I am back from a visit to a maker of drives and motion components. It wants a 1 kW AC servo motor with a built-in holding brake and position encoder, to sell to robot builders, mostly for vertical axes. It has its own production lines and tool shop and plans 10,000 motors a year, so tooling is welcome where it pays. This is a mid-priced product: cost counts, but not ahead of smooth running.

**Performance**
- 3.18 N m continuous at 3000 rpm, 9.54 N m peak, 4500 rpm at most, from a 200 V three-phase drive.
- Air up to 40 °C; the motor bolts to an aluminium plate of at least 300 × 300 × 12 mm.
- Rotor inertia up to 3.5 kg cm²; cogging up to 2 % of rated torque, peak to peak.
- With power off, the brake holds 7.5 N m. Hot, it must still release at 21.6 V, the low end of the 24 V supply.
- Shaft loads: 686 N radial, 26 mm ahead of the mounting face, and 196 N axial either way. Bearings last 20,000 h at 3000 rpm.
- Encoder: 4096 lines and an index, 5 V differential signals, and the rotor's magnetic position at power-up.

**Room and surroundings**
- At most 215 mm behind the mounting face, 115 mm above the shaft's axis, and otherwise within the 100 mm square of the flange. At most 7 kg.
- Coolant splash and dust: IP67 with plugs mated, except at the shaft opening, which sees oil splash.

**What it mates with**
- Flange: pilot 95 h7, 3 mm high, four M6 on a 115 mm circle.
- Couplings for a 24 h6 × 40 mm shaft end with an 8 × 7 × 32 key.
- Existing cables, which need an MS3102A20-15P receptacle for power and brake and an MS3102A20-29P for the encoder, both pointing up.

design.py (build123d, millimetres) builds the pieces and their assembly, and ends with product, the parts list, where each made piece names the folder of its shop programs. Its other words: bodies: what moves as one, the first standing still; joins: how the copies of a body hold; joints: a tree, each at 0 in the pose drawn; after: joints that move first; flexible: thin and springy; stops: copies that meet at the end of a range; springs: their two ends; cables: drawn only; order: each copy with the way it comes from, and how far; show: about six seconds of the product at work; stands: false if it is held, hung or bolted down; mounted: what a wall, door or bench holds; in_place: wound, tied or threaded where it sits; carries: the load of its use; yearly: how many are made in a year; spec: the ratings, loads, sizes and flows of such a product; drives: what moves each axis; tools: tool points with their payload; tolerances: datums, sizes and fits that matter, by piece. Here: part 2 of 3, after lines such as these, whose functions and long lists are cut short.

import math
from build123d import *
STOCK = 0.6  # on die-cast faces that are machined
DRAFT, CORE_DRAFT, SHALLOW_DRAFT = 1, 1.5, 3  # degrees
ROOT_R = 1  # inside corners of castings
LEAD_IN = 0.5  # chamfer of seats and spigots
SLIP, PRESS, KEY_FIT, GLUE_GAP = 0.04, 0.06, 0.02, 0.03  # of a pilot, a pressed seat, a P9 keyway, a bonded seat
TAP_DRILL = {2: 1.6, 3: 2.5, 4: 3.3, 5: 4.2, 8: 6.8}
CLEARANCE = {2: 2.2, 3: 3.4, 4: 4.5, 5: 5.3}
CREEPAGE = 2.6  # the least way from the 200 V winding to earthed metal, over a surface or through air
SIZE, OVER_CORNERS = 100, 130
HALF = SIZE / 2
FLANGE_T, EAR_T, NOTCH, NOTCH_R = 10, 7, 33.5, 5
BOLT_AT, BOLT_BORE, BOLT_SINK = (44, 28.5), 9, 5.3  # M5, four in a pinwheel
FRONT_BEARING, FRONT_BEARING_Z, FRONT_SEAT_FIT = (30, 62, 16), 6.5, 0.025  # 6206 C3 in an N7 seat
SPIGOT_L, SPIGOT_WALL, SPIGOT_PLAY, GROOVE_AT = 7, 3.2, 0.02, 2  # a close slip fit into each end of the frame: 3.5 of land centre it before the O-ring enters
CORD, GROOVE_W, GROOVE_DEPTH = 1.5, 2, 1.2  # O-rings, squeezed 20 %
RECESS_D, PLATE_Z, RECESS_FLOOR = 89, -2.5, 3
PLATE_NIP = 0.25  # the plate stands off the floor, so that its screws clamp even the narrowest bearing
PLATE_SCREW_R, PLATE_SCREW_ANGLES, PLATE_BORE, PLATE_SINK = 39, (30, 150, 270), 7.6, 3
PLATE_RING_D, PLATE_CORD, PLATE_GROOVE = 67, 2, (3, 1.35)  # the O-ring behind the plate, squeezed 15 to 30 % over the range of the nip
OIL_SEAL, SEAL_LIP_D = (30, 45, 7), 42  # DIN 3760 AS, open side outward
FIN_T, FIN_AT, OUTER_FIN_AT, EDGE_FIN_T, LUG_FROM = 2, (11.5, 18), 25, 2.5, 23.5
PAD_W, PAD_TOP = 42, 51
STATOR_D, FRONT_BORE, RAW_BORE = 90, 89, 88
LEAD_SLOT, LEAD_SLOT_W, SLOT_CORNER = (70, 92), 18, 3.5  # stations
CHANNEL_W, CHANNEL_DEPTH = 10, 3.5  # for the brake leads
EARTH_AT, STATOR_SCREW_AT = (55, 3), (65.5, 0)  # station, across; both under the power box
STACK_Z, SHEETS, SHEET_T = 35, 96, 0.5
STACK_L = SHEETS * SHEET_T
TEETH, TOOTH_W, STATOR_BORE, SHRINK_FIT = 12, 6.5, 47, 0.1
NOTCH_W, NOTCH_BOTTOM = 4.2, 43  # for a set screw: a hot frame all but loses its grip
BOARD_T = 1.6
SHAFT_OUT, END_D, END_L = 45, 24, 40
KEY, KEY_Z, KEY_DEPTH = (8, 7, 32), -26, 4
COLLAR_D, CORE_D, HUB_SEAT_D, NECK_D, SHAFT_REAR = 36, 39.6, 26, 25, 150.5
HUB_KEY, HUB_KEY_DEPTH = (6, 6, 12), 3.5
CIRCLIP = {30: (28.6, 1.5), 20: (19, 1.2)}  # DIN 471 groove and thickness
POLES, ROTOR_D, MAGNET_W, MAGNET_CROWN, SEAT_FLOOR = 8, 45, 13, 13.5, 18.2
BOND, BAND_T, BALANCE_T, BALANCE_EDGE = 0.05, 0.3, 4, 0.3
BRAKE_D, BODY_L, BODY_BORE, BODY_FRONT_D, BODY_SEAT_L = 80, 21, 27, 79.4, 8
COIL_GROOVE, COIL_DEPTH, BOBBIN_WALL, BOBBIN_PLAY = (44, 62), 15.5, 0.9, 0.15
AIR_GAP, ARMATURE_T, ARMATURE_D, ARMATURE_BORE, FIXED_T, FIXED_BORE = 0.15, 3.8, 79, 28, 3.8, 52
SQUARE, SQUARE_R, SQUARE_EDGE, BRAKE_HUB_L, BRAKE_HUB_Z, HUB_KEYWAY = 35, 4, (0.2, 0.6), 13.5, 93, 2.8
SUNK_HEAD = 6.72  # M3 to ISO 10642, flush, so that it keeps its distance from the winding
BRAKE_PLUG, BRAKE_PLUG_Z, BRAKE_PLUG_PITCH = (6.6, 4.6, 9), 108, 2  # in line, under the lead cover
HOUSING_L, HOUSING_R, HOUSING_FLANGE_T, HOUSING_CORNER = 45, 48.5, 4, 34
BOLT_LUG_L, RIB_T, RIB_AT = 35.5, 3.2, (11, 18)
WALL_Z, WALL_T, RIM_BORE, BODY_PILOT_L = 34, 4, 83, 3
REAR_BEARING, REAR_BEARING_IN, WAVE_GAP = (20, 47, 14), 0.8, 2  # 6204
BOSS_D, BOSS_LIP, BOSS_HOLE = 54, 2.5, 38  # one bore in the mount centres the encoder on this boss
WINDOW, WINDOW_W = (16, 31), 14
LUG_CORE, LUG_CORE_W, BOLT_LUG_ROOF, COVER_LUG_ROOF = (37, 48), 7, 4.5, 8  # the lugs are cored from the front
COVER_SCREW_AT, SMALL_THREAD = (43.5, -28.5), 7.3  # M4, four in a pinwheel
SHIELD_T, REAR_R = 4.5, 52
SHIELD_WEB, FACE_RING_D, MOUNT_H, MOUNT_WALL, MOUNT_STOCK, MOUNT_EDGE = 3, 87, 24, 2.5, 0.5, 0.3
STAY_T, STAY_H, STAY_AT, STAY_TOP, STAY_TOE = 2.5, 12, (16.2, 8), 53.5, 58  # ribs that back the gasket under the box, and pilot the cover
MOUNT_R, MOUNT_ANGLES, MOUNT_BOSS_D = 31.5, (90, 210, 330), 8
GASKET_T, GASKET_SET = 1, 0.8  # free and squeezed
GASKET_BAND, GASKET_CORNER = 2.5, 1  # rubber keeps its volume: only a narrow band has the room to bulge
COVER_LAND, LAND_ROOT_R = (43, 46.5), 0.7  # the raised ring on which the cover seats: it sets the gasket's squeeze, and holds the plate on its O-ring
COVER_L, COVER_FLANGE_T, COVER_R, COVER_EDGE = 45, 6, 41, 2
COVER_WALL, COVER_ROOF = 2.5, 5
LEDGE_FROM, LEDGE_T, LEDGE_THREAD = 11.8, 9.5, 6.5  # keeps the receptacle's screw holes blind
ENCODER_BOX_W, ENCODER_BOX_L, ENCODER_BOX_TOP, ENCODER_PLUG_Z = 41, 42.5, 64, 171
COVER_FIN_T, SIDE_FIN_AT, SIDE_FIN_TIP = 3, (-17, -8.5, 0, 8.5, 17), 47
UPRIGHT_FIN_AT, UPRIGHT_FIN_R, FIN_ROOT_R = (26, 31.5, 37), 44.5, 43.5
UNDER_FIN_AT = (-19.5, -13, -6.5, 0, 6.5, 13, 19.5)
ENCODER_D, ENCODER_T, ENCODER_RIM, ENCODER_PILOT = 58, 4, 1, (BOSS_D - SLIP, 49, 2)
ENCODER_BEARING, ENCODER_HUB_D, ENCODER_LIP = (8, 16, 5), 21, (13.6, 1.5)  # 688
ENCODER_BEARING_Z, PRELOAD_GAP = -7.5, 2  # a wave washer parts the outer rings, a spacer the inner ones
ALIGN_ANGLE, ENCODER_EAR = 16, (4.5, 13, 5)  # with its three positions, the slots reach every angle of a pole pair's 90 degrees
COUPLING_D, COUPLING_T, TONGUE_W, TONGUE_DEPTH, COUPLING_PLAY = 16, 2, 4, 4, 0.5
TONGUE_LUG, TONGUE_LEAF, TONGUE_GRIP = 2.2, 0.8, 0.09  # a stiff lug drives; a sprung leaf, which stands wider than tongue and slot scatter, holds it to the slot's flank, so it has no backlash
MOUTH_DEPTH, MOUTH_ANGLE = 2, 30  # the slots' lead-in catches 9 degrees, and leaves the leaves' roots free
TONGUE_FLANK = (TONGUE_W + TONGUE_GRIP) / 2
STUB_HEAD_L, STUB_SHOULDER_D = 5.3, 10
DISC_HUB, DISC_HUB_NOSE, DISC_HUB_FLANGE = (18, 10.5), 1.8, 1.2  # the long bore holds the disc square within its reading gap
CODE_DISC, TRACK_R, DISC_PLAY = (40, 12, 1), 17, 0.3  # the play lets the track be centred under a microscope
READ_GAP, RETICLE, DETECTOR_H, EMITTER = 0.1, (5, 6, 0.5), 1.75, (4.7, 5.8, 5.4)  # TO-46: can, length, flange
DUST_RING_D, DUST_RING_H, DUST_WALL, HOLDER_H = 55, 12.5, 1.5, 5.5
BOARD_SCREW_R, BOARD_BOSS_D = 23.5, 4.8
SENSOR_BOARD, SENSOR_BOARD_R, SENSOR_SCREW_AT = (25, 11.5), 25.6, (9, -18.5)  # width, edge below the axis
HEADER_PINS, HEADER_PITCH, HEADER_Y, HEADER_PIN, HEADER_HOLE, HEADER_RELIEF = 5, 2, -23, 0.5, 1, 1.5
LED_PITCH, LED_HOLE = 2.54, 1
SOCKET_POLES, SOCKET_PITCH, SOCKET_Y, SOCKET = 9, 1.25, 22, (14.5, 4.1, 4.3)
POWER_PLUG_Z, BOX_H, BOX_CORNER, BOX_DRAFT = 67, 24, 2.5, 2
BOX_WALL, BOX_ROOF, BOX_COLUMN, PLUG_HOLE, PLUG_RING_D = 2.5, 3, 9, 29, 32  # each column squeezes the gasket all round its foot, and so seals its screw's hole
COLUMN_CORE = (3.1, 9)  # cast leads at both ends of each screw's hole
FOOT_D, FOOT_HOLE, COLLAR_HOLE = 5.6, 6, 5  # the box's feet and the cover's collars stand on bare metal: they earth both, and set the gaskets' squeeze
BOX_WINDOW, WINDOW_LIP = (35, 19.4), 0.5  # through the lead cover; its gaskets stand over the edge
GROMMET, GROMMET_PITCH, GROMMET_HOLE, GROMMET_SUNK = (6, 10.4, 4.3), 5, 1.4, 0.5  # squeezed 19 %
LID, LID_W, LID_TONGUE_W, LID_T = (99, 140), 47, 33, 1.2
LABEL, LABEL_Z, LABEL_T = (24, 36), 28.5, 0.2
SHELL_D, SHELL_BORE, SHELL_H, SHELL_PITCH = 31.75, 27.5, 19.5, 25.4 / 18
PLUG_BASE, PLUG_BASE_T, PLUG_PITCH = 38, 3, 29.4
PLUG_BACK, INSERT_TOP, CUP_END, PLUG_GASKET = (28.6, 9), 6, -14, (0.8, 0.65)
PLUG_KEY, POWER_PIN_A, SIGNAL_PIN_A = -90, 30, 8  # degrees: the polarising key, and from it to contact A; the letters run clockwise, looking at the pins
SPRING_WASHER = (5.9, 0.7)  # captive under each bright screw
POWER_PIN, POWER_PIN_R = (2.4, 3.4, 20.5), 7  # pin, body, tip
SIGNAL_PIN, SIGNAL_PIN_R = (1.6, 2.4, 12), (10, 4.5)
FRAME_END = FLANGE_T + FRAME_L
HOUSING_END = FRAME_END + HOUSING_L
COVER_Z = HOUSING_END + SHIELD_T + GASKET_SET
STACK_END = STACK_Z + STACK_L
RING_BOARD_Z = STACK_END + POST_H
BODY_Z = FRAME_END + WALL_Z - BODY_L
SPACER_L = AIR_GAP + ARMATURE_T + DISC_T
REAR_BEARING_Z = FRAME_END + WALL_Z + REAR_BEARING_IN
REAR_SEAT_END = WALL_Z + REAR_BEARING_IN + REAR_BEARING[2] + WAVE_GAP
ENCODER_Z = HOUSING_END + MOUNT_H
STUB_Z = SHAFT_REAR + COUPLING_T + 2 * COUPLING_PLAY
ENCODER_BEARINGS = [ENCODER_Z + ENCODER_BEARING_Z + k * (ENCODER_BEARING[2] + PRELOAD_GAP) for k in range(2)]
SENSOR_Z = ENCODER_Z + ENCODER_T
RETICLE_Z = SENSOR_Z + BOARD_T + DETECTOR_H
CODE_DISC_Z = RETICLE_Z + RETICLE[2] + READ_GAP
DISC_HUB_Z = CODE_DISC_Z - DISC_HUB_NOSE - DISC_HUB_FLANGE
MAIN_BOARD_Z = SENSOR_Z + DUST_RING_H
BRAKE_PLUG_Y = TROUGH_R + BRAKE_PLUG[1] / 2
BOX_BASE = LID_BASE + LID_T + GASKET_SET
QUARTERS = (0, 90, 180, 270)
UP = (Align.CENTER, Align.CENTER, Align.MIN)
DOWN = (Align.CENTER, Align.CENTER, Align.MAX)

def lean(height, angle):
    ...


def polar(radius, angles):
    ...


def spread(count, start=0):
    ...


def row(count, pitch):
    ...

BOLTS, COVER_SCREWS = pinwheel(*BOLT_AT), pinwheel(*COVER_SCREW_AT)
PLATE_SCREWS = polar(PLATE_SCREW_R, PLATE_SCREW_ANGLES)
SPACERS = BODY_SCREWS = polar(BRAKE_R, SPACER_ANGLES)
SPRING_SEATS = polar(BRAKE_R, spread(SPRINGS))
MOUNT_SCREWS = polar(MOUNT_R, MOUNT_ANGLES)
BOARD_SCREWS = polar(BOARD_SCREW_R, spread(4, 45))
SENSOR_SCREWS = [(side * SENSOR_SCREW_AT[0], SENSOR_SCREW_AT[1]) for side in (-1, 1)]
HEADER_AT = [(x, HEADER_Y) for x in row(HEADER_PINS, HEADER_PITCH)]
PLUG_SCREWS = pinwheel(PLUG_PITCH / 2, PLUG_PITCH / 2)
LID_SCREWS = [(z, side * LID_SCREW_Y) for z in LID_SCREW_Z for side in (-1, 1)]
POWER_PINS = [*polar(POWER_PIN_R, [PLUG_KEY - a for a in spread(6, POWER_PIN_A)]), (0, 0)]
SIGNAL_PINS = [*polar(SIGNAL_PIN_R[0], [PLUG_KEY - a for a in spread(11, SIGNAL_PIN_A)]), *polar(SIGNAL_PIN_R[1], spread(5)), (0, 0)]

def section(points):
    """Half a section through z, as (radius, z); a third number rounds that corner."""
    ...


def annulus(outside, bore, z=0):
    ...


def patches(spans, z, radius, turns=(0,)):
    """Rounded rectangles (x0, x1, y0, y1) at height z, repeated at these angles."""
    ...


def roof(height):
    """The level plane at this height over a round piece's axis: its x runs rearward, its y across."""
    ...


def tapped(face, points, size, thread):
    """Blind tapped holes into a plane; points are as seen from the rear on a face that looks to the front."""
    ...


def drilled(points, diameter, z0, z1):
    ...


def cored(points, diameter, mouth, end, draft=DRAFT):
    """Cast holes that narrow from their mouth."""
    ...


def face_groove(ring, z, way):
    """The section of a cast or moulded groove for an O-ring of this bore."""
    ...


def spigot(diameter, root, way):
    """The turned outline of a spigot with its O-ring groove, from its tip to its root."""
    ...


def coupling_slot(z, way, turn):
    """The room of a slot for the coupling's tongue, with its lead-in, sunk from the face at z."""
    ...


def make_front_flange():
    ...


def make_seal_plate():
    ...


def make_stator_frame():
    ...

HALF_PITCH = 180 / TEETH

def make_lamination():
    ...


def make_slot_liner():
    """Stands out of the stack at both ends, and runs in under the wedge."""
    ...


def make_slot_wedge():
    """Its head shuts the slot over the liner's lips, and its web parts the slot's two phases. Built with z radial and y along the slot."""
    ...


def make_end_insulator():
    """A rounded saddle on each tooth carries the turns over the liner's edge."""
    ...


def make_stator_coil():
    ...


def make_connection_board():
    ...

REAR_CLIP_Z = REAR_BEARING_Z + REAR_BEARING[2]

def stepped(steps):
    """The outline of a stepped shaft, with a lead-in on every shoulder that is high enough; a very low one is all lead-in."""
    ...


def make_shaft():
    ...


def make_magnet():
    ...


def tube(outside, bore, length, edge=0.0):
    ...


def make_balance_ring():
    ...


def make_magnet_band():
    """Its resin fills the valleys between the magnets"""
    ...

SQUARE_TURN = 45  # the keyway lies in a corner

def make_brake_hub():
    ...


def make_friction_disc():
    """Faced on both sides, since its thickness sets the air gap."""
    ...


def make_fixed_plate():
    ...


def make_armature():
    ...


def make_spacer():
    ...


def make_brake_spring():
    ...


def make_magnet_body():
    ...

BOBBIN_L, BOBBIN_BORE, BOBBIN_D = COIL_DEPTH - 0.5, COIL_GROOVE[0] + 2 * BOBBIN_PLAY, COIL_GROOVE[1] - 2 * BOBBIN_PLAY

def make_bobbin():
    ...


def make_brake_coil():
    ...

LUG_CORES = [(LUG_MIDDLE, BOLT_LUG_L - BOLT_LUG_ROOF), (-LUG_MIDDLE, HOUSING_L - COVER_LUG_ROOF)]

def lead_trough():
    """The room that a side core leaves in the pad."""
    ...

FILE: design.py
def housing_blank():
    """The die casting, parted at the joint with the frame."""
    front, rear, boss_end = -STOCK, HOUSING_L + STOCK, REAR_SEAT_END + BOSS_LIP
    floor, tip, seat, root = WALL_Z + WALL_T, -SPIGOT_L - STOCK, REAR_BEARING[1] / 2, HOUSING_CORNER - 2
    with BuildPart() as blank:
        with Locations((0, 0, front)):
            Cone(HOUSING_R, HOUSING_R - lean(rear - front, DRAFT), rear - front, align=UP)
        extrude(patches([(root, HALF, -HOUSING_CORNER, HOUSING_CORNER)], front, 1.5, QUARTERS), amount=HOUSING_FLANGE_T - front, taper=DRAFT)
        extrude(patches([(root, HALF, LUG_FROM, HOUSING_CORNER)], front, 1.5, QUARTERS), amount=BOLT_LUG_L - front, taper=DRAFT)
        extrude(patches([(root, HALF, -HOUSING_CORNER, -LUG_FROM)], front, 1.5, QUARTERS), amount=rear - front, taper=DRAFT)
        extrude(patches([(root, HALF, y - RIB_T / 2, y + RIB_T / 2) for at in RIB_AT for y in (-at, at)], front, 1.2, (0, 180, 270)), amount=rear - front, taper=DRAFT)
        extrude(patches([(-PAD_W / 2, PAD_W / 2, root, PAD_TOP + 0.3 + lean(rear, DRAFT))], front, 1.2), amount=rear - front, taper=DRAFT)
        revolve(section([(0, tip), (STATOR_D / 2 + 0.4, tip), (STATOR_D / 2 + 0.7, front), (0, front)]))
        Cylinder(BOSS_D / 2 + 1, boss_end, align=UP)
        revolve(section([(BOSS_D / 2 + 0.3, boss_end), (BOSS_D / 2 + 0.8, floor, ROOT_R), (RIM_BORE / 2 - lean(rear - floor, SHALLOW_DRAFT), floor, ROOT_R), (RIM_BORE / 2, rear), (RIM_BORE / 2, boss_end)]),
                mode=Mode.SUBTRACT)
        with Locations(*[(x, y, floor) for x, y in MOUNT_SCREWS]):
            Cone(MOUNT_BOSS_D / 2 + 0.9, MOUNT_BOSS_D / 2 + 0.5, rear - floor, align=UP)
        mouth, step = STATOR_D / 2 - SPIGOT_WALL, WALL_Z - BODY_PILOT_L
        revolve(section([(0, tip), (mouth, tip), (mouth - lean(step - tip, CORE_DRAFT), step, ROOT_R / 2), (BRAKE_D / 2 - 0.4, step), (BRAKE_D / 2 - 0.6, WALL_Z - STOCK), (seat - 0.3, WALL_Z - STOCK),
                         (seat - 0.9, REAR_SEAT_END - STOCK), (BOSS_HOLE / 2 + 0.2, REAR_SEAT_END - STOCK), (BOSS_HOLE / 2, boss_end), (0, boss_end)]), mode=Mode.SUBTRACT)
        for y, end in LUG_CORES:
            extrude(patches([(*LUG_CORE, y - LUG_CORE_W / 2, y + LUG_CORE_W / 2)], front, 3.3, QUARTERS), amount=end - front, taper=DRAFT, mode=Mode.SUBTRACT)
        cored(COVER_SCREWS, TAP_DRILL[4] - 0.3, rear, HOUSING_L - COVER_LUG_ROOF)
        cored(BOLTS, CLEARANCE[5] - STOCK, BOLT_LUG_L, BOLT_LUG_L - BOLT_LUG_ROOF)
        add(lead_trough(), mode=Mode.SUBTRACT)
    return blank.part


HOUSING_FRONT = [(STATOR_D / 2 - SPIGOT_WALL - 1, -SPIGOT_L), *spigot(STATOR_D, 0, -1), (OVER_CORNERS / 2, 0)]
HOUSING_BORE = [(BRAKE_D / 2 + LEAD_IN, WALL_Z - BODY_PILOT_L), (BRAKE_D / 2, WALL_Z - BODY_PILOT_L + LEAD_IN), (BRAKE_D / 2, WALL_Z), (REAR_BEARING[1] / 2 + LEAD_IN, WALL_Z),
                (REAR_BEARING[1] / 2 + 0.01, WALL_Z + LEAD_IN), (REAR_BEARING[1] / 2 + 0.01, REAR_SEAT_END), (BOSS_HOLE / 2 - 1, REAR_SEAT_END)]
BOSS_R = (BOSS_D - SLIP) / 2
HOUSING_BACK = [(BOSS_R - LEAD_IN, REAR_SEAT_END + BOSS_LIP), (BOSS_R, REAR_SEAT_END + BOSS_LIP - LEAD_IN), (BOSS_R, HOUSING_L), (OVER_CORNERS / 2, HOUSING_L)]
HOUSING_LID_SCREWS = [(z - FRAME_END, y) for z, y in LID_SCREWS]


def make_brake_housing():
    with BuildPart() as housing:
        add(housing_blank())
        revolve(section([*HOUSING_FRONT, (HOUSING_FRONT[-1][0], -2 * SPIGOT_L), (HOUSING_FRONT[0][0], -2 * SPIGOT_L)]), mode=Mode.SUBTRACT)
        revolve(section([(0, HOUSING_BORE[0][1]), *HOUSING_BORE, (0, REAR_SEAT_END)]), mode=Mode.SUBTRACT)
        revolve(section([*HOUSING_BACK, (HOUSING_BACK[-1][0], HOUSING_BACK[0][1])]), mode=Mode.SUBTRACT)
        drilled(BOLTS, CLEARANCE[5], 0, BOLT_LUG_L)
        drilled(BODY_SCREWS, CLEARANCE[4], WALL_Z, WALL_Z + WALL_T)
        drilled(COVER_SCREWS, 4, HOUSING_L - COVER_LUG_ROOF, HOUSING_L)
        tapped(Plane.XY.offset(HOUSING_L), MOUNT_SCREWS, 3, SMALL_THREAD)
        split(bisect_by=roof(PAD_TOP), keep=Keep.BOTTOM)
        with BuildSketch(roof(PAD_TOP)):
            with Locations((sum(WINDOW) / 2, 0)):
                RectangleRounded(WINDOW[1] - WINDOW[0], WINDOW_W, SLOT_CORNER)
        extrude(amount=-PAD_TOP / 2, mode=Mode.SUBTRACT)
        with BuildSketch(roof(PAD_TOP)):
            Rectangle(2 * (WINDOW[0] + SLOT_CORNER), CHANNEL_W)
        extrude(amount=-CHANNEL_DEPTH, mode=Mode.SUBTRACT)
        tapped(roof(PAD_TOP), HOUSING_LID_SCREWS, 3, SMALL_THREAD)
    return housing.part


# Encoder end

def rear_outline(z, top):
    """What insulating plate, gasket and cover share: a round with flats, four ears and the foot of the box."""
    with BuildSketch(Plane.XY.offset(z)) as outline:
        Circle(REAR_R)
        Rectangle(SIZE, SIZE, mode=Mode.INTERSECT)
        add(patches([(HALF / 2, HALF, -HOUSING_CORNER, 0)], 0, 2, QUARTERS) + patches([(-ENCODER_BOX_W / 2, ENCODER_BOX_W / 2, 0, top)], 0, 2))
    return outline.sketch


def plate_blank():
    """The moulding."""
    bore, half, (side, toe), slope = BOSS_D / 2, STAY_T / 2, STAY_AT, lean(GASKET_SET, SHALLOW_DRAFT)
    stays = [(x - half, x + half, bore - 6, STAY_TOP) for x in (-side, side)] + [(-side, side, STAY_TOP - STAY_T, STAY_TOP)] + [(x - half, x + half, STAY_TOP - STAY_T, STAY_TOE) for x in (-toe, toe)]
    with BuildPart() as plate:
        extrude(rear_outline(0, ENCODER_BOX_TOP), amount=SHIELD_T, taper=DRAFT)
        with Locations((0, 0, SHIELD_WEB)):
            Cone(COVER_R - COVER_WALL - 0.3, COVER_R - COVER_WALL, SHIELD_T - SHIELD_WEB, align=UP, mode=Mode.SUBTRACT)
        Cone(bore + MOUNT_WALL + lean(MOUNT_H, DRAFT), bore + MOUNT_WALL, MOUNT_H, align=UP)
        with Locations(*MOUNT_SCREWS):
            Cone(MOUNT_BOSS_D / 2, MOUNT_BOSS_D / 2 - lean(MOUNT_H, DRAFT), MOUNT_H, align=UP)
        fillet(plate.edges().filter_by_position(Axis.Z, SHIELD_WEB - 0.01, SHIELD_WEB + 0.01), 0.8)
        revolve(section([(COVER_LAND[0], SHIELD_T), (COVER_LAND[1], SHIELD_T), (COVER_LAND[1] - slope, SHIELD_T + GASKET_SET), (COVER_LAND[0] + slope, SHIELD_T + GASKET_SET)]))
        fillet(plate.edges(Select.LAST).group_by(Axis.Z)[0], LAND_ROOT_R)
        extrude(patches(stays, SHIELD_WEB, 0.6), amount=STAY_H - SHIELD_WEB, taper=DRAFT)
        with Locations(*MOUNT_SCREWS):
            Cone(CLEARANCE[3] / 2, CLEARANCE[3] / 2 + lean(MOUNT_H, 0.6), MOUNT_H, align=UP, mode=Mode.SUBTRACT)
        Cone(bore - MOUNT_STOCK, bore - MOUNT_STOCK + lean(MOUNT_H, 0.6), MOUNT_H, align=UP, mode=Mode.SUBTRACT)
        with Locations((0, 0, MOUNT_H)):
            Cone(bore + MOUNT_EDGE - 1, bore + MOUNT_EDGE, 1, align=DOWN, mode=Mode.SUBTRACT)
        with Locations(*COVER_SCREWS):
            Cone(CLEARANCE[4] / 2, CLEARANCE[4] / 2 + lean(SHIELD_T, DRAFT), SHIELD_T, align=UP, mode=Mode.SUBTRACT)
        revolve(face_groove(FACE_RING_D, 0, 1), mode=Mode.SUBTRACT)
    return plate.part


MOUNT_BORE = [(BOSS_D / 2 + LEAD_IN, 0), (BOSS_D / 2, LEAD_IN), (BOSS_D / 2, MOUNT_H - MOUNT_EDGE)]


def make_insulating_plate():
    with BuildPart() as plate:
        add(plate_blank())
        revolve(section([(0, 0), *MOUNT_BORE, (0, MOUNT_BORE[-1][1])]), mode=Mode.SUBTRACT)
    return plate.part


BOX_MOUTH = (COVER_WALL - ENCODER_BOX_W / 2, ENCODER_BOX_W / 2 - COVER_WALL, 0, ENCODER_BOX_TOP - COVER_ROOF)


def cover_mouth(z, inset):
    with BuildSketch(Plane.XY.offset(z)) as mouth:
        Circle(COVER_R - COVER_WALL - inset)
        add(patches([(BOX_MOUTH[0] + inset, BOX_MOUTH[1] - inset, 0, BOX_MOUTH[3] - inset)], 0, 2))
    return mouth.sketch


def make_cover_gasket():
    """A band along the cover's edge and round each screw. Under the box the plate overhangs the housing, and yields a little."""
    outline, eye, (x, y) = rear_outline(0, ENCODER_BOX_TOP), CLEARANCE[4] / 2 + GASKET_BAND, COVER_SCREW_AT
    with BuildPart() as gasket:
        extrude(outline, amount=GASKET_T)
        with BuildSketch() as opening:
            add(outline)
            offset(amount=-GASKET_BAND, kind=Kind.INTERSECTION)
            add(patches([(x - eye, SIZE, -HALF, y + eye)], 0, eye, QUARTERS), mode=Mode.SUBTRACT)
            offset(amount=-GASKET_CORNER)
            offset(amount=GASKET_CORNER)
        extrude(amount=GASKET_T, mode=Mode.SUBTRACT)
        drilled(COVER_SCREWS, CLEARANCE[4], 0, GASKET_T)
    return gasket.part


def cover_blank():
    """The die casting, parted at its gasket face."""
    front, length, mouth = -2 * STOCK, COVER_L + 2 * STOCK, COVER_R - COVER_WALL
    top, half = ENCODER_BOX_TOP + 0.3 + lean(ENCODER_BOX_L, DRAFT), COVER_FIN_T / 2
    uprights = [(x - half, x + half, 0, way * math.sqrt(UPRIGHT_FIN_R ** 2 - x ** 2)) for at in UPRIGHT_FIN_AT for x in (-at, at) for way in (-1, 1)]
    unders = [(x - half, x + half, 0, -math.sqrt(UPRIGHT_FIN_R ** 2 - x ** 2)) for x in UNDER_FIN_AT]
    sides = [(-SIDE_FIN_TIP, SIDE_FIN_TIP, y - half, y + half) for y in SIDE_FIN_AT]
    roots = [(-x, x, -math.sqrt(FIN_ROOT_R ** 2 - x ** 2), math.sqrt(FIN_ROOT_R ** 2 - x ** 2)) for x in UPRIGHT_FIN_AT]
    with BuildPart() as blank:
        with Locations((0, 0, front)):
            Cone(COVER_R, COVER_R - lean(length, DRAFT), length, align=UP)
        fillet(blank.edges().filter_by(GeomType.CIRCLE).sort_by(Axis.Z)[-1], COVER_EDGE)
        extrude(patches([(-ENCODER_BOX_W / 2, ENCODER_BOX_W / 2, 0, top)], front, 2), amount=ENCODER_BOX_L - front, taper=DRAFT)
        extrude(rear_outline(front, top), amount=COVER_FLANGE_T - front, taper=DRAFT)
        extrude(patches(uprights + unders + sides + roots, front, 1.2), amount=length - COVER_EDGE / 4, taper=DRAFT)
        extrude(patches([(*BOX_MOUTH[:3], ENCODER_BOX_TOP - LEDGE_T), (-LEDGE_FROM, LEDGE_FROM, *BOX_MOUTH[2:])], front, 2), amount=ENCODER_BOX_L - COVER_WALL - front, taper=CORE_DRAFT, mode=Mode.SUBTRACT)
        revolve(section([(0, front), (mouth, front), (mouth - lean(length, CORE_DRAFT), COVER_L - COVER_WALL, ROOT_R), (0, COVER_L - COVER_WALL)]), mode=Mode.SUBTRACT)
    return blank.part


COVER_PLUG_SCREWS = [(ENCODER_PLUG_Z - COVER_Z + z, y) for z, y in PLUG_SCREWS]


def make_encoder_cover():
    with BuildPart() as cover:
        add(cover_blank())
        split(bisect_by=Plane.XY, keep=Keep.TOP)
        split(bisect_by=roof(ENCODER_BOX_TOP), keep=Keep.BOTTOM)
        drilled(COVER_SCREWS, CLEARANCE[4], 0, COVER_FLANGE_T)
        with BuildSketch(roof(ENCODER_BOX_TOP)):
            with Locations((ENCODER_PLUG_Z - COVER_Z, 0)):
                Circle(PLUG_HOLE / 2)
        extrude(amount=-LEDGE_T - 2, mode=Mode.SUBTRACT)
        tapped(roof(ENCODER_BOX_TOP), COVER_PLUG_SCREWS, 3, LEDGE_THREAD)
    return cover.part


ENCODER_TOP, ENCODER_SEAT_END = ENCODER_T + ENCODER_RIM, ENCODER_BEARING_Z + 2 * ENCODER_BEARING[2] + PRELOAD_GAP
ENCODER_HUB_TOP = ENCODER_SEAT_END + ENCODER_LIP[1]
ENCODER_FRONT = [(ENCODER_PILOT[1] / 2 - 1, -ENCODER_PILOT[2]), (ENCODER_PILOT[0] / 2 - LEAD_IN, -ENCODER_PILOT[2]), (ENCODER_PILOT[0] / 2, LEAD_IN - ENCODER_PILOT[2]), (ENCODER_PILOT[0] / 2, 0), (COVER_R, 0)]
ENCODER_SEAT_R = (ENCODER_BEARING[1] + GLUE_GAP) / 2
ENCODER_SEAT = [(ENCODER_SEAT_R + 0.3, ENCODER_BEARING_Z), (ENCODER_SEAT_R, ENCODER_BEARING_Z + 0.3), (ENCODER_SEAT_R, ENCODER_SEAT_END), (ENCODER_LIP[0] / 2 - 0.6, ENCODER_SEAT_END)]


def encoder_housing_blank():
    """The die casting, parted at the face that lies on the mount."""
    front, hub, lip, hollow = -STOCK, ENCODER_HUB_D / 2, ENCODER_LIP[0] / 2, 0
    pilot, ring, tip, seat = ENCODER_PILOT[0] / 2, ENCODER_PILOT[1] / 2, -ENCODER_PILOT[2] - STOCK, ENCODER_BEARING[1] / 2
    with BuildPart() as blank:
        with BuildSketch(Plane.XY.offset(front)):
            add(patches([(hub, MOUNT_R + ENCODER_EAR[0], -ENCODER_EAR[1], ENCODER_EAR[1])], 0, ENCODER_EAR[2], MOUNT_ANGLES))
            Circle(ring + 1, mode=Mode.SUBTRACT)
        extrude(amount=ENCODER_TOP - front, taper=SHALLOW_DRAFT)
        revolve(section([(lip, ENCODER_HUB_TOP), (lip + 0.1, ENCODER_SEAT_END - STOCK), (seat - 0.8, ENCODER_SEAT_END - STOCK), (seat - 0.3, ENCODER_BEARING_Z), (hub, ENCODER_BEARING_Z), (hub + 0.3, hollow, ROOT_R),
                         (ring - 0.2, hollow, ROOT_R), (ring, tip), (pilot + 0.4, tip), (pilot + 0.6, front), (ENCODER_D / 2 + 0.3, front), (ENCODER_D / 2, ENCODER_TOP), (hub, ENCODER_TOP), (hub - 0.1, ENCODER_HUB_TOP)]))
        revolve(section([(hub + 0.1, ENCODER_T, ROOT_R / 2), (DUST_RING_D / 2, ENCODER_T), (DUST_RING_D / 2 + 0.2, ENCODER_TOP), (hub, ENCODER_TOP)]), mode=Mode.SUBTRACT)
    return blank.part


HEADER_WINDOW = (HEADER_PINS * HEADER_PITCH + 1, 3)


def make_encoder_housing():
    with BuildPart() as housing:
        add(encoder_housing_blank())
        revolve(section([*ENCODER_FRONT, (COVER_R, -ENCODER_T), (ENCODER_FRONT[0][0], -ENCODER_T)]), mode=Mode.SUBTRACT)
        revolve(section([(0, ENCODER_BEARING_Z), *ENCODER_SEAT, (0, ENCODER_SEAT_END)]), mode=Mode.SUBTRACT)
        with BuildSketch():
            for angle in MOUNT_ANGLES:
                SlotArc(Edge.make_circle(MOUNT_R, start_angle=angle - ALIGN_ANGLE, end_angle=angle + ALIGN_ANGLE), CLEARANCE[3])
        extrude(amount=ENCODER_TOP, dir=(0, 0, 1), mode=Mode.SUBTRACT)
        with BuildSketch(Plane.XY.offset(ENCODER_T)):
            with Locations((0, HEADER_Y)):
                SlotOverall(*HEADER_WINDOW)
        extrude(amount=-HEADER_RELIEF, mode=Mode.SUBTRACT)
        drilled(BOARD_SCREWS + SENSOR_SCREWS, 2, -ENCODER_T, ENCODER_T)
    return housing.part


def make_coupling_disc():
    """Oldham disc: a split tongue for the motor shaft, and one across it for the encoder shaft."""
    reach, half = (COUPLING_D - 2) / 2, TONGUE_FLANK + lean(COUPLING_PLAY + MOUTH_DEPTH, 0.5)
    lug, leaf = (-reach, reach, -half, TONGUE_LUG - half), (-reach, reach, half - TONGUE_LEAF, half)
    with BuildPart() as disc:
        Cylinder(COUPLING_D / 2, COUPLING_T, align=UP)
        for z, way, turn in ((0, -1, 90), (COUPLING_T, 1, 0)):
            extrude(patches([lug, leaf], z, 0.3, (turn,)), amount=way * TONGUE_DEPTH, taper=0.5)
    return disc.part


STUB_SEAT = ENCODER_Z + ENCODER_BEARING_Z - STUB_Z
STUB_STEPS = [(COUPLING_D - 1, 0, STUB_HEAD_L), (STUB_SHOULDER_D, STUB_HEAD_L, STUB_SEAT), (ENCODER_BEARING[0] + 0.005, STUB_SEAT, DISC_HUB_Z + DISC_HUB[1] - STUB_Z)]


def make_encoder_shaft():
    with BuildPart() as shaft:
        revolve(section([(0, 0), *stepped(STUB_STEPS), (0, STUB_STEPS[-1][2])]))
        coupling_slot(0, 1, 90)
    return shaft.part


DISC_SEAT = DISC_HUB_NOSE + DISC_HUB_FLANGE
DISC_HUB_BORE = ENCODER_BEARING[0] + GLUE_GAP
DISC_HUB_OUTLINE = [(STUB_SHOULDER_D / 2, 0), (STUB_SHOULDER_D / 2, DISC_HUB_NOSE), (DISC_HUB[0] / 2, DISC_HUB_NOSE), (DISC_HUB[0] / 2, DISC_SEAT), ((CODE_DISC[1] - DISC_PLAY) / 2, DISC_SEAT),
                    ((CODE_DISC[1] - DISC_PLAY) / 2, DISC_HUB[1] - 0.3), ((CODE_DISC[1] - DISC_PLAY) / 2 - 0.3, DISC_HUB[1])]


def make_disc_hub():
    with BuildPart() as hub:
        revolve(section([(DISC_HUB_BORE / 2, 0), *DISC_HUB_OUTLINE, (DISC_HUB_BORE / 2, DISC_HUB[1])]))
    return hub.part


def make_code_disc():
    return tube(*CODE_DISC)


def make_dust_ring():
    """Closes the gap between housing and main board, and holds the emitter over the track."""
    outer, slope, web = DUST_RING_D / 2, lean(DUST_RING_H, 0.6), DUST_RING_H - DUST_WALL
    with BuildPart() as ring:
        revolve(section([(outer - DUST_WALL + slope, 0), (outer - slope, 0), (outer, DUST_RING_H), (outer - DUST_WALL, DUST_RING_H)]))
        with BuildSketch(Plane.XY.offset(web)):
            Circle(outer - DUST_WALL / 2)
            with Locations((0, 4.5 - TRACK_R)):
                Rectangle(DUST_RING_D, DUST_RING_D, align=(Align.CENTER, Align.MIN), mode=Mode.SUBTRACT)
            with Locations((0, HEADER_Y)):
                SlotOverall(*HEADER_WINDOW, mode=Mode.SUBTRACT)
        extrude(amount=DUST_WALL)
        extrude(patches([(BOARD_SCREW_R - BOARD_BOSS_D / 2, outer - 0.4, -BOARD_BOSS_D / 2, BOARD_BOSS_D / 2)], DUST_RING_H, 1.2, spread(4, 45)), amount=-DUST_RING_H, taper=0.6)
        with Locations(*BOARD_SCREWS):
            Cone(CLEARANCE[2] / 2 + slope, CLEARANCE[2] / 2, DUST_RING_H, align=UP, mode=Mode.SUBTRACT)
        with Locations((0, -TRACK_R, DUST_RING_H)):
            can = EMITTER[0] / 2
            Cone(can + 1.2, can + 1.4, HOLDER_H, align=DOWN)
            Cone(can + 0.1, can + 0.02, HOLDER_H, align=DOWN, mode=Mode.SUBTRACT)
            Cylinder(EMITTER[2] / 2 + 0.1, 1, align=DOWN, mode=Mode.SUBTRACT)
    return ring.part


def make_detector_board():
    with BuildPart() as board:
        with BuildSketch() as outline:
            Circle(SENSOR_BOARD_R)
            with Locations((0, -SENSOR_BOARD[1])):
                Rectangle(SENSOR_BOARD[0], SENSOR_BOARD_R, align=(Align.CENTER, Align.MAX), mode=Mode.INTERSECT)
            fillet(outline.vertices(), 1)
        extrude(amount=BOARD_T)
        drilled(SENSOR_SCREWS, CLEARANCE[2], 0, BOARD_T)
        drilled(HEADER_AT, HEADER_HOLE, 0, BOARD_T)
    return board.part


LED_LEGS = [(x, -TRACK_R) for x in row(2, LED_PITCH)]


def make_encoder_board():
    with BuildPart() as board:
        Cylinder(DUST_RING_D / 2, BOARD_T, align=UP)
        drilled(BOARD_SCREWS, CLEARANCE[2], 0, BOARD_T)
        drilled(HEADER_AT, HEADER_HOLE, 0, BOARD_T)
        drilled(LED_LEGS, LED_HOLE, 0, BOARD_T)
    return board.part


# On top; these pieces are built with z up and x rearward

FOOT_H = BOX_BASE - PAD_TOP


def box_blank():
    """The die casting, parted at its gasket face."""
    inside = PAD_W - 2 * BOX_WALL
    with BuildPart() as blank:
        with BuildSketch():
            RectangleRounded(PAD_W, PAD_W, BOX_CORNER)
        extrude(amount=BOX_H, taper=BOX_DRAFT)
        with BuildSketch() as room:
            Rectangle(inside, inside)
            add(patches([(PLUG_PITCH / 2 - BOX_COLUMN / 2, PAD_W, PLUG_PITCH / 2 - BOX_COLUMN / 2, PAD_W)], 0, BOX_COLUMN / 2, QUARTERS), mode=Mode.SUBTRACT)
            fillet([v for v in room.vertices() if abs(max(abs(v.X), abs(v.Y)) - inside / 2) < 0.001], 2)
        extrude(amount=BOX_H - BOX_ROOF, taper=CORE_DRAFT, mode=Mode.SUBTRACT)
        fillet(blank.edges().filter_by_position(Axis.Z, BOX_H - BOX_ROOF - 0.01, BOX_H - BOX_ROOF + 0.01), ROOT_R / 2)
        with Locations((0, 0, BOX_H)):
            Cone(PLUG_HOLE / 2 + 0.2, PLUG_HOLE / 2, BOX_ROOF, align=DOWN, mode=Mode.SUBTRACT)
        revolve(face_groove(PLUG_RING_D, BOX_H, -1), mode=Mode.SUBTRACT)
        with Locations(*PLUG_SCREWS):
            Cone(FOOT_D / 2 - lean(FOOT_H, SHALLOW_DRAFT), FOOT_D / 2, FOOT_H, align=DOWN)
        cored(PLUG_SCREWS, COLUMN_CORE[0], -FOOT_H, COLUMN_CORE[1] - FOOT_H, CORE_DRAFT)
        cored(PLUG_SCREWS, COLUMN_CORE[0], BOX_H, BOX_H - COLUMN_CORE[1], CORE_DRAFT)
    return blank.part


def make_power_box():
    with BuildPart() as box:
        add(box_blank())
        drilled(PLUG_SCREWS, CLEARANCE[3], -FOOT_H, BOX_H)
    return box.part


BOX_REAR = POWER_PLUG_Z + PAD_W / 2
BOX_SCREWS = [(POWER_PLUG_Z + x, y) for x, y in PLUG_SCREWS]


def box_foot(lip):
    with BuildSketch() as foot:
        with Locations((POWER_PLUG_Z, 0)):
            RectangleRounded(PAD_W, PAD_W, BOX_CORNER)
            RectangleRounded(BOX_WINDOW[0] - 2 * lip, BOX_WINDOW[1] - 2 * lip, 2, mode=Mode.SUBTRACT)
    return foot.sketch


def lid_plate(thickness, lip, hole):
    """It runs on under the power box, so that one stiff plate squeezes the gasket all round the leads' way"""
    with BuildPart() as plate:
        with BuildSketch() as outline:
            add(box_foot(lip))
            add(patches([(*LID, -LID_W / 2, LID_W / 2)], 0, 1.5) + patches([(BOX_REAR - 2, LID[1] - 2, -LID_TONGUE_W / 2, LID_TONGUE_W / 2)], 0, 1))
            fillet([v for v in outline.vertices() if min(abs(v.X - LID[0]), abs(v.X - BOX_REAR)) < 0.001 and abs(abs(v.Y) - LID_TONGUE_W / 2) < 0.001], 1)
        extrude(amount=thickness)
        drilled(LID_SCREWS, hole, 0, thickness)
        drilled(BOX_SCREWS, FOOT_HOLE, 0, thickness)
    return plate.part


def make_lead_cover():
    with BuildPart() as lid:
        add(lid_plate(LID_T, 0, CLEARANCE[3]))
        with Locations(*[(x, y, -GASKET_SET) for x, y in LID_SCREWS]):
            add(tube(CLEARANCE[3] + LID_T, CLEARANCE[3], GASKET_SET))
    return lid.part


def make_top_gasket():
    """Cut back to a band between the box's feet and under the cover's tongue, so that the thin cover squeezes it all round."""
    reach, side, tongue = (PLUG_PITCH - FOOT_HOLE) / 2 - GASKET_BAND, PAD_W / 2 - GASKET_BAND, LID_TONGUE_W / 2 - GASKET_BAND
    reliefs = [(POWER_PLUG_Z - reach, POWER_PLUG_Z + reach, -side, side), (BOX_REAR, FRAME_END - GROMMET[0] / 2, -tongue, tongue)]
    with BuildPart() as gasket:
        add(lid_plate(GASKET_T, WINDOW_LIP, COLLAR_HOLE))
        extrude(patches(reliefs, 0, GASKET_CORNER), amount=GASKET_T, mode=Mode.SUBTRACT)
    return gasket.part

def make_box_gasket():
    with BuildPart() as gasket:
        extrude(box_foot(WINDOW_LIP), amount=GASKET_T)
        drilled(BOX_SCREWS, FOOT_HOLE, 0, GASKET_T)
    return gasket.part


def make_lead_grommet():
    """Grips the brake leads, and seals the joint of frame and housing where their channel crosses it. Built along z."""
    with BuildPart() as grommet:
        with BuildSketch():
            RectangleRounded(GROMMET[1], GROMMET[2], 0.5)
            with GridLocations(GROMMET_PITCH, 1, 2, 1):
                Circle(GROMMET_HOLE / 2, mode=Mode.SUBTRACT)
        extrude(amount=GROMMET[0])
    return grommet.part


def make_rating_plate():
    with BuildPart() as label:
        with BuildSketch():
            RectangleRounded(*LABEL, 1.5)
        extrude(amount=LABEL_T)
    return label.part


# Bought parts

def receptacle(pins, pin):
    r, top = SHELL_D / 2, PLUG_BASE_T + SHELL_H
    crests = [top - 2 - k * SHELL_PITCH for k in range(11)]
    thread = [p for z in crests for p in ((r, z), (r - 0.7, z - 0.42 * SHELL_PITCH), (r, z - 0.84 * SHELL_PITCH))]
    with BuildPart() as shell:
        with BuildSketch():
            RectangleRounded(PLUG_BASE, PLUG_BASE, 4)
        extrude(amount=PLUG_BASE_T)
        revolve(section([(0, -PLUG_BACK[1]), (0, INSERT_TOP), (SHELL_BORE / 2, INSERT_TOP), (SHELL_BORE / 2, top - 0.4), (SHELL_BORE / 2 + 0.4, top), (r - 0.9, top), (r, top - 0.9), *thread,
                         (r, 0), (PLUG_BACK[0] / 2, 0), (PLUG_BACK[0] / 2, -PLUG_BACK[1])]))
        with Locations((*polar(SHELL_BORE / 2, [PLUG_KEY])[0], INSERT_TOP)):
            Box(2.4, 2.4, top - INSERT_TOP - 2, align=UP)  # polarising key
        drilled(PLUG_SCREWS, CLEARANCE[3], 0, PLUG_BASE_T)
        drilled(pins, pin[1], -PLUG_BACK[1], INSERT_TOP)
    return shell.part


def contact(pin, body, tip):
    with BuildPart() as part:
        revolve(section([(0, CUP_END + 4), (pin / 2, CUP_END + 4), (pin / 2, CUP_END), (body / 2, CUP_END), (body / 2, INSERT_TOP), (pin / 2, INSERT_TOP), (pin / 2, tip), (0, tip)]))
        fillet(part.edges().filter_by(GeomType.CIRCLE).sort_by(Axis.Z)[-1], 0.45 * pin)
    return part.part


def make_power_receptacle():
    return receptacle(POWER_PINS, POWER_PIN)


def make_encoder_receptacle():
    return receptacle(SIGNAL_PINS, SIGNAL_PIN)


def make_receptacle_gasket():
    with BuildPart() as gasket:
        with BuildSketch():
            RectangleRounded(PLUG_BASE, PLUG_BASE, 4)
            Circle(PLUG_HOLE / 2, mode=Mode.SUBTRACT)
        extrude(amount=PLUG_GASKET[0])
        drilled(PLUG_SCREWS, CLEARANCE[3], 0, PLUG_GASKET[0])
    return gasket.part


LUG_T, LUG_REACH, LUG_H, EARTH_WASHER = 0.8, 6.5, 7, (9, 4.3, 0.5)


def make_earth_lug():
    with BuildPart() as lug:
        with BuildSketch():
            Circle(4)
            with Locations((LUG_REACH / 2, 0)):
                SlotCenterToCenter(LUG_REACH, 3.6)
            Circle(4.3 / 2, mode=Mode.SUBTRACT)
        extrude(amount=LUG_T)
        with Locations((LUG_REACH, 0, LUG_T)):
            add(tube(3.6, 2.4, LUG_H - LUG_T))
    return lug.part


def make_detector():
    with BuildPart() as chip:
        Box(3.9, 4.9, DETECTOR_H, align=UP)
        with GridLocations(1, 1.27, 1, 4):
            Box(6, 0.4, 0.25, align=UP)
    return chip.part


def make_line_driver():
    with BuildPart() as chip:
        Box(3.9, 9.9, 1.75, align=UP)
        with GridLocations(1, 1.27, 1, 8):
            Box(6, 0.4, 0.25, align=UP)
    return chip.part


def make_reticle():
    with BuildPart() as reticle:
        Box(*RETICLE, align=UP)
    return reticle.part


def make_emitter():
    with BuildPart() as led:
        Cylinder(EMITTER[0] / 2, EMITTER[1], align=DOWN)
        fillet(led.edges().filter_by(GeomType.CIRCLE).sort_by(Axis.Z)[0], 1.4)
        Cylinder(EMITTER[2] / 2, 1, align=DOWN)
        with GridLocations(LED_PITCH, 1, 2, 1):
            Box(0.5, 0.5, BOARD_T + 1, align=UP)
    return led.part


def make_pin_header():
    with BuildPart() as header:
        Box(HEADER_PINS * HEADER_PITCH, HEADER_PITCH, 1.5, align=UP)
        with GridLocations(HEADER_PITCH, 1, HEADER_PINS, 1):
            Box(HEADER_PIN, HEADER_PIN, 1.5, align=UP, mode=Mode.SUBTRACT)
    return header.part


def make_header_pin():
    with BuildPart() as pin:
        with Locations((0, 0, -0.6)):
            Box(HEADER_PIN, HEADER_PIN, DUST_RING_H + BOARD_T + 1.6, align=UP)
    return pin.part


def make_brake_socket():
    width, height, length = BRAKE_PLUG
    with BuildPart() as socket:
        Box(width, height, length, align=UP)
        with Locations((0, 0, length / 2)):
            Box(width - 1.2, height - 1.2, length, align=UP, mode=Mode.SUBTRACT)
    return socket.part


def make_brake_plug():
    width, height, length = BRAKE_PLUG
    with BuildPart() as plug:
        with Locations((0, 0, length / 2)):
            Box(width - 1.2 + KEY_FIT, height - 1.2, length - 2, align=UP)
    return plug.part


def make_board_socket():
    with BuildPart() as socket:
        Box(*SOCKET, align=UP)
        with Locations((0, 1, 0.6)):
            Box(SOCKET[0] - 2, SOCKET[1], SOCKET[2] - 1.2, align=UP, mode=Mode.SUBTRACT)
    return socket.part


BOARD_PLUG_L = 5.7


def make_board_plug():
    with BuildPart() as plug:
        with Locations((0, 1 - SOCKET[1] / 2, 0.6)):
            Box(SOCKET[0] - 2 + KEY_FIT, BOARD_PLUG_L, SOCKET[2] - 1.2, align=(Align.CENTER, Align.MIN, Align.MIN))
    return plug.part


def ball_path(bore, outside, width, play=0.0):
    with BuildSketch(Plane.XZ) as ball:
        with Locations(((bore + outside) / 4, width / 2)):
            Circle(0.14 * (outside - bore) + play)
    return ball.sketch


def inner_ring(bore, outside, width):
    with BuildPart() as ring:
        add(tube(bore + 0.32 * (outside - bore), bore, width, 0.03 * width))
        revolve(ball_path(bore, outside, width, 0.1), mode=Mode.SUBTRACT)
    return ring.part


def outer_ring(bore, outside, width):
    """The outer ring, with the balls and both seals."""
    inner, race, r, edge = bore / 2 + 0.16 * (outside - bore) + 0.2, outside / 2 - 0.13 * (outside - bore), outside / 2, 0.04 * width
    with BuildPart() as ring:
        revolve(section([(inner, 0.3), (race, 0.3), (race, 0), (r - edge, 0), (r, edge), (r, width - edge), (r - edge, width), (race, width), (race, width - 0.3), (inner, width - 0.3)]))
        revolve(ball_path(bore, outside, width))
    return ring.part


def make_oil_seal():
    """Its closed back lies at z = 0. Grease is packed between the sprung lip and the dust lip."""
    shaft, seat, width = OIL_SEAL[0] / 2, OIL_SEAL[1] / 2, OIL_SEAL[2]
    with BuildPart() as seal:
        revolve(section([(shaft, 1), (shaft + 1.5, 0), (seat - 0.5, 0), (seat, 0.5), (seat, width), (seat - 1.6, width), (seat - 1.6, 1.8), (shaft + 2.4, 1.8), (shaft + 2.4, width - 1.5),
                         (shaft + 0.8, width - 1.5), (shaft, width - 2.5), (shaft + 1, 2)]))
    return seal.part


def o_ring(bore, cord=CORD):
    with BuildPart() as ring:
        Torus((bore + cord) / 2, cord / 2)
    return ring.part


def wave_washer(outside, bore, sheet, gap, sunk, crests_at):
    """Drawn at its working height, a little into the faces that it presses."""
    crests = [(x, gap - sheet + sunk if k % 2 else -sunk) for k, x in enumerate(crests_at)]
    with BuildPart() as washer:
        with BuildSketch(Plane.XZ):
            with BuildLine():
                under = Spline(*crests, tangents=[(1, 0)] * len(crests))
                over = Spline(*[(x, z + sheet) for x, z in crests], tangents=[(1, 0)] * len(crests))
                Line(under @ 0, over @ 0)
                Line(under @ 1, over @ 1)
            make_face()
        extrude(amount=outside, both=True)
        extrude(annulus(outside, bore, -1), amount=gap + 2, mode=Mode.INTERSECT)
    return washer.part


def make_wave_washer():
    outside = REAR_BEARING[1] - 0.6
    return wave_washer(outside, REAR_BEARING[1] - 7.6, 0.4, WAVE_GAP, 0.1, row(5, outside / 3.2))


def make_preload_washer():
    three_waves = [x for x, _ in polar(ENCODER_BEARING[1] / 2, (180, 120, 60, 0))]
    return wave_washer(ENCODER_BEARING[1] - 0.4, ENCODER_BEARING[1] - 3, 0.2, PRELOAD_GAP, 0.05, three_waves)


def circlip(shaft):
    groove, thickness = CIRCLIP[shaft]
    with BuildPart() as clip:
        with BuildSketch():
            with Locations((0, -0.02 * shaft)):
                Circle(groove / 2 + 0.1 * shaft)
            with Locations(*polar(groove / 2 + 0.075 * shaft, (76, 104))):
                Circle(0.085 * shaft)
                Circle(0.03 * shaft, mode=Mode.SUBTRACT)
            Circle(groove / 2, mode=Mode.SUBTRACT)
            Rectangle(0.12 * shaft, shaft, align=(Align.CENTER, Align.MIN), mode=Mode.SUBTRACT)
        extrude(amount=thickness)
    return clip.part


def key(width, height, length):
    with BuildPart() as part:
        with BuildSketch():
            SlotOverall(length, width)
        extrude(amount=height)
    return part.part


def shank(size, length):
    tip = 0.12 * size
    return [(0, -length), (size / 2 - tip, -length), (size / 2, tip - length), (size / 2, 0)]


def cap_screw(size, length, low=False):
    head, height, across = (7, 2.8, 2.5) if low else {3: (5.5, 3, 2.5), 4: (7, 4, 3), 5: (8.5, 5, 4)}[size]
    with BuildPart() as screw:
        revolve(section([*shank(size, length), (head / 2, 0), (head / 2, 0.9 * height), (head / 2 - 0.1 * height, height), (0, height)]))
        with BuildSketch(Plane.XY.offset(height)):
            RegularPolygon(across / 2, 6, major_radius=False)
        extrude(amount=-0.55 * size, mode=Mode.SUBTRACT)
    return screw.part


def make_stator_screw():
    with BuildPart() as screw:
        revolve(section([*shank(4, PAD_TOP - NOTCH_BOTTOM), (0, 0)]))
        with BuildSketch():
            RegularPolygon(1, 6, major_radius=False)
        extrude(amount=-2.5, mode=Mode.SUBTRACT)
    return screw.part


def domed_screw(size, length, head, height, across=0.0):
    """Pan head with a cross recess, or button head with a hexagon socket."""
    with BuildPart() as screw:
        revolve(section([*shank(size, length), (head / 2, 0), (head / 2, height), (0, height)]))
        fillet(screw.edges().filter_by(GeomType.CIRCLE).sort_by(Axis.Z)[-1], (0.8 if across else 0.55) * height)
        with BuildSketch(Plane.XY.offset(height)):
            if across:
                RegularPolygon(across / 2, 6, major_radius=False)
            else:
                Rectangle(0.52 * head, 0.22 * size)
                Rectangle(0.22 * size, 0.52 * head)
        extrude(amount=-0.6 * height, mode=Mode.SUBTRACT)
    return screw.part


def pan_screw(size, length):
    return domed_screw(size, length, *{2: (4, 1.6), 3: (5.6, 2.4), 4: (8, 3.1)}[size])


def sems_screw(length):
    """M3 pan head; its origin is under the captive spring washer."""
    with BuildPart() as screw:
        with Locations((0, 0, SPRING_WASHER[1])):
            add(pan_screw(3, length))
        Cylinder(SPRING_WASHER[0] / 2, SPRING_WASHER[1], align=UP)
    return screw.part


def sunk_screw(length):
    """M3 countersunk; its origin is the middle of its top face."""
    with BuildPart() as screw:
        revolve(section([*shank(3, length)[:-1], (3 / 2, (3 - SUNK_HEAD) / 2), (SUNK_HEAD / 2, 0), (0, 0)]))
        with BuildSketch():
            RegularPolygon(1, 6, major_radius=False)
        extrude(amount=-1.1, mode=Mode.SUBTRACT)
    return screw.part


# Places in the product: the shaft points to -x, the receptacles up

def station(z, x=0.0, y=0.0, turn=0.0):
    return Location(Plane((0, 0, HALF), x_dir=(0, 1, 0), z_dir=(1, 0, 0))) * Location((x, y, z), turn)


def reversed_at(z, x=0.0, y=0.0):
    return station(z, x, y) * Rot(0, 180, 0)


def on_top(z, across, height):
    return Location((z, across, HALF + height))


if __name__ == "__main__":
    lamination, liner, wedge, insulator, coil = make_lamination(), make_slot_liner(), make_slot_wedge(), make_end_insulator(), make_stator_coil()
    magnet, balance_ring, spacer, spring = make_magnet(), make_balance_ring(), make_spacer(), make_brake_spring()
    small_inner, small_outer = inner_ring(*ENCODER_BEARING), outer_ring(*ENCODER_BEARING)
    power_contact, signal_contact, header_pin = contact(*POWER_PIN), contact(*SIGNAL_PIN), make_header_pin()
    flange_screw, housing_bolt, plate_screw, body_screw, cover_screw = cap_screw(5, 16), cap_screw(5, 45), cap_screw(4, 8, low=True), cap_screw(4, 10), cap_screw(4, 18)
    brake_screw, mount_screw = sunk_screw(20), cap_screw(3, 35)
    box_screw, lid_screw, plug_screw, board_screw, sensor_screw = sems_screw(35), sems_screw(8), sems_screw(10), pan_screw(2, 18), pan_screw(2, 5)
    squeeze = (GASKET_T - GASKET_SET) / 2
    assembly = Compound(children=[
        station(FLANGE_T) * make_stator_frame(),  # Stator frame-1
        station(0) * make_front_flange(),  # Front flange-1
        station(PLATE_Z) * make_seal_plate(),  # Seal plate-1
        reversed_at(PLATE_Z + OIL_SEAL[2]) * make_oil_seal(),  # Oil seal-1
        station(RECESS_FLOOR + (PLATE_GROOVE[1] - PLATE_NIP) / 2) * o_ring(PLATE_RING_D, PLATE_CORD),  # Seal plate O-ring-1
        *[reversed_at(PLATE_Z + PLATE_SINK, x, y) * plate_screw for x, y in PLATE_SCREWS],  # Seal plate screw
        *[reversed_at(BOLT_SINK, x, y) * flange_screw for x, y in BOLTS],  # Flange screw
        station(FLANGE_T + GROOVE_AT) * o_ring(FRONT_BORE - 2 * CORD),  # Front O-ring-1
        station(FRONT_BEARING_Z) * outer_ring(*FRONT_BEARING),  # Front bearing outer-1
        station(FRONT_BEARING_Z) * inner_ring(*FRONT_BEARING),  # Front bearing inner-1
        station(FRONT_BEARING_Z - CIRCLIP[30][1]) * circlip(30),  # Front circlip-1
        *[station(STACK_Z + k * SHEET_T) * lamination for k in range(SHEETS)],  # Lamination
        *[station(STACK_Z - CREEPAGE, turn=a) * liner for a in spread(TEETH, HALF_PITCH)],  # Slot liner
        *[station(STACK_Z + STACK_L / 2, turn=a) * Location(Plane.YZ) * wedge for a in spread(TEETH, HALF_PITCH)],  # Slot wedge
        reversed_at(STACK_Z) * insulator,  # End insulator-1
        station(STACK_END) * insulator,  # End insulator-2
        *[station(STACK_Z, turn=a) * coil for a in spread(TEETH)],  # Stator coil
        station(RING_BOARD_Z) * make_connection_board(),  # Connection board-1
        on_top(*STATOR_SCREW_AT, PAD_TOP) * make_stator_screw(),  # Stator screw-1
        station(0) * make_shaft(),  # Shaft-1
        on_top(KEY_Z, 0, END_D / 2 - KEY_DEPTH) * key(*KEY),  # Shaft key-1
        *[station(STACK_Z, turn=a) * magnet for a in spread(POLES)],  # Magnet
        *[station(z) * balance_ring for z in (STACK_Z - BALANCE_T, STACK_END)],  # Balance ring
        station(STACK_Z - BALANCE_T + 0.5) * make_magnet_band(),  # Magnet band-1
        on_top(BRAKE_HUB_Z + BRAKE_HUB_L / 2, 0, HUB_SEAT_D / 2 - HUB_KEY_DEPTH) * key(*HUB_KEY),  # Hub key-1
        station(BRAKE_HUB_Z) * make_brake_hub(),  # Brake hub-1
        station(BODY_Z - SPACER_L - FIXED_T) * make_fixed_plate(),  # Fixed plate-1
        station(BODY_Z - SPACER_L, turn=SQUARE_TURN) * make_friction_disc(),  # Friction disc-1
        station(BODY_Z - AIR_GAP - ARMATURE_T) * make_armature(),  # Armature-1
        *[station(BODY_Z - SPACER_L, x, y) * spacer for x, y in SPACERS],  # Spacer
        *[reversed_at(BODY_Z - SPACER_L - FIXED_T, x, y) * brake_screw for x, y in SPACERS],  # Brake screw
        *[station(BODY_Z - AIR_GAP, x, y) * spring for x, y in SPRING_SEATS],  # Brake spring
        station(BODY_Z) * make_magnet_body(),  # Magnet body-1
        station(BODY_Z + COIL_DEPTH - BOBBIN_L) * make_bobbin(),  # Bobbin-1
        station(BODY_Z + COIL_DEPTH - BOBBIN_L + BOBBIN_WALL + 0.3) * make_brake_coil(),  # Brake coil-1
        station(BRAKE_PLUG_Z, 0, BRAKE_PLUG_Y) * make_brake_socket(),  # Brake socket-1
        station(BRAKE_PLUG_Z, 0, BRAKE_PLUG_Y) * make_brake_plug(),  # Brake plug-1
        station(FRAME_END) * make_brake_housing(),  # Brake housing-1
        station(FRAME_END - GROOVE_AT) * o_ring(STATOR_D - 2 * CORD),  # Rear O-ring-1
        *[station(FRAME_END + BOLT_LUG_L, x, y) * housing_bolt for x, y in BOLTS],  # Housing bolt
        *[station(FRAME_END + WALL_Z + WALL_T, x, y) * body_screw for x, y in BODY_SCREWS],  # Magnet body screw
        station(REAR_BEARING_Z) * outer_ring(*REAR_BEARING),  # Rear bearing outer-1
        station(REAR_BEARING_Z) * inner_ring(*REAR_BEARING),  # Rear bearing inner-1
        station(REAR_CLIP_Z) * circlip(20),  # Rear circlip-1
        station(REAR_CLIP_Z) * make_wave_washer(),  # Wave washer-1
        station(HOUSING_END) * make_insulating_plate(),  # Insulating plate-1
        station(HOUSING_END + GROOVE_DEPTH / 2) * o_ring(FACE_RING_D),  # Rear O-ring-2
        station(SHAFT_REAR + COUPLING_PLAY) * make_coupling_disc(),  # Coupling disc-1
        station(STUB_Z) * make_encoder_shaft(),  # Encoder shaft-1
        station(ENCODER_Z) * make_encoder_housing(),  # Encoder housing-1
        *[station(ENCODER_Z + ENCODER_TOP, x, y) * mount_screw for x, y in MOUNT_SCREWS],  # Encoder screw
        *[station(z) * small_outer for z in ENCODER_BEARINGS],  # Encoder bearing outer
        *[station(z) * small_inner for z in ENCODER_BEARINGS],  # Encoder bearing inner
        station(ENCODER_BEARINGS[1] - PRELOAD_GAP) * make_preload_washer(),  # Preload washer-1
        station(ENCODER_BEARINGS[1] - PRELOAD_GAP) * tube(STUB_SHOULDER_D, ENCODER_BEARING[0] + 0.05, PRELOAD_GAP),  # Bearing spacer-1
        station(DISC_HUB_Z) * make_disc_hub(),  # Disc hub-1
        station(CODE_DISC_Z) * make_code_disc(),  # Code disc-1
        station(SENSOR_Z) * make_detector_board(),  # Detector board-1
        station(SENSOR_Z + BOARD_T, 0, -TRACK_R) * make_detector(),  # Detector-1
        station(RETICLE_Z, 0, -TRACK_R) * make_reticle(),  # Reticle-1
        station(SENSOR_Z + BOARD_T, 0, HEADER_Y) * make_pin_header(),  # Pin header-1
        *[station(SENSOR_Z, x, y) * header_pin for x, y in HEADER_AT],  # Header pin
        *[station(SENSOR_Z + BOARD_T, x, y) * sensor_screw for x, y in SENSOR_SCREWS],  # Detector board screw
        station(SENSOR_Z) * make_dust_ring(),  # Dust ring-1
        station(MAIN_BOARD_Z, 0, -TRACK_R) * make_emitter(),  # Emitter-1
        station(MAIN_BOARD_Z) * make_encoder_board(),  # Encoder board-1
        station(MAIN_BOARD_Z + BOARD_T) * make_line_driver(),  # Line driver-1
        *[station(MAIN_BOARD_Z + BOARD_T, x, y) * board_screw for x, y in BOARD_SCREWS],  # Encoder board screw
        station(MAIN_BOARD_Z + BOARD_T, 0, SOCKET_Y) * make_board_socket(),  # Board socket-1
        station(MAIN_BOARD_Z + BOARD_T, 0, SOCKET_Y) * make_board_plug(),  # Board plug-1
        station(HOUSING_END + SHIELD_T - squeeze) * make_cover_gasket(),  # Cover gasket-1
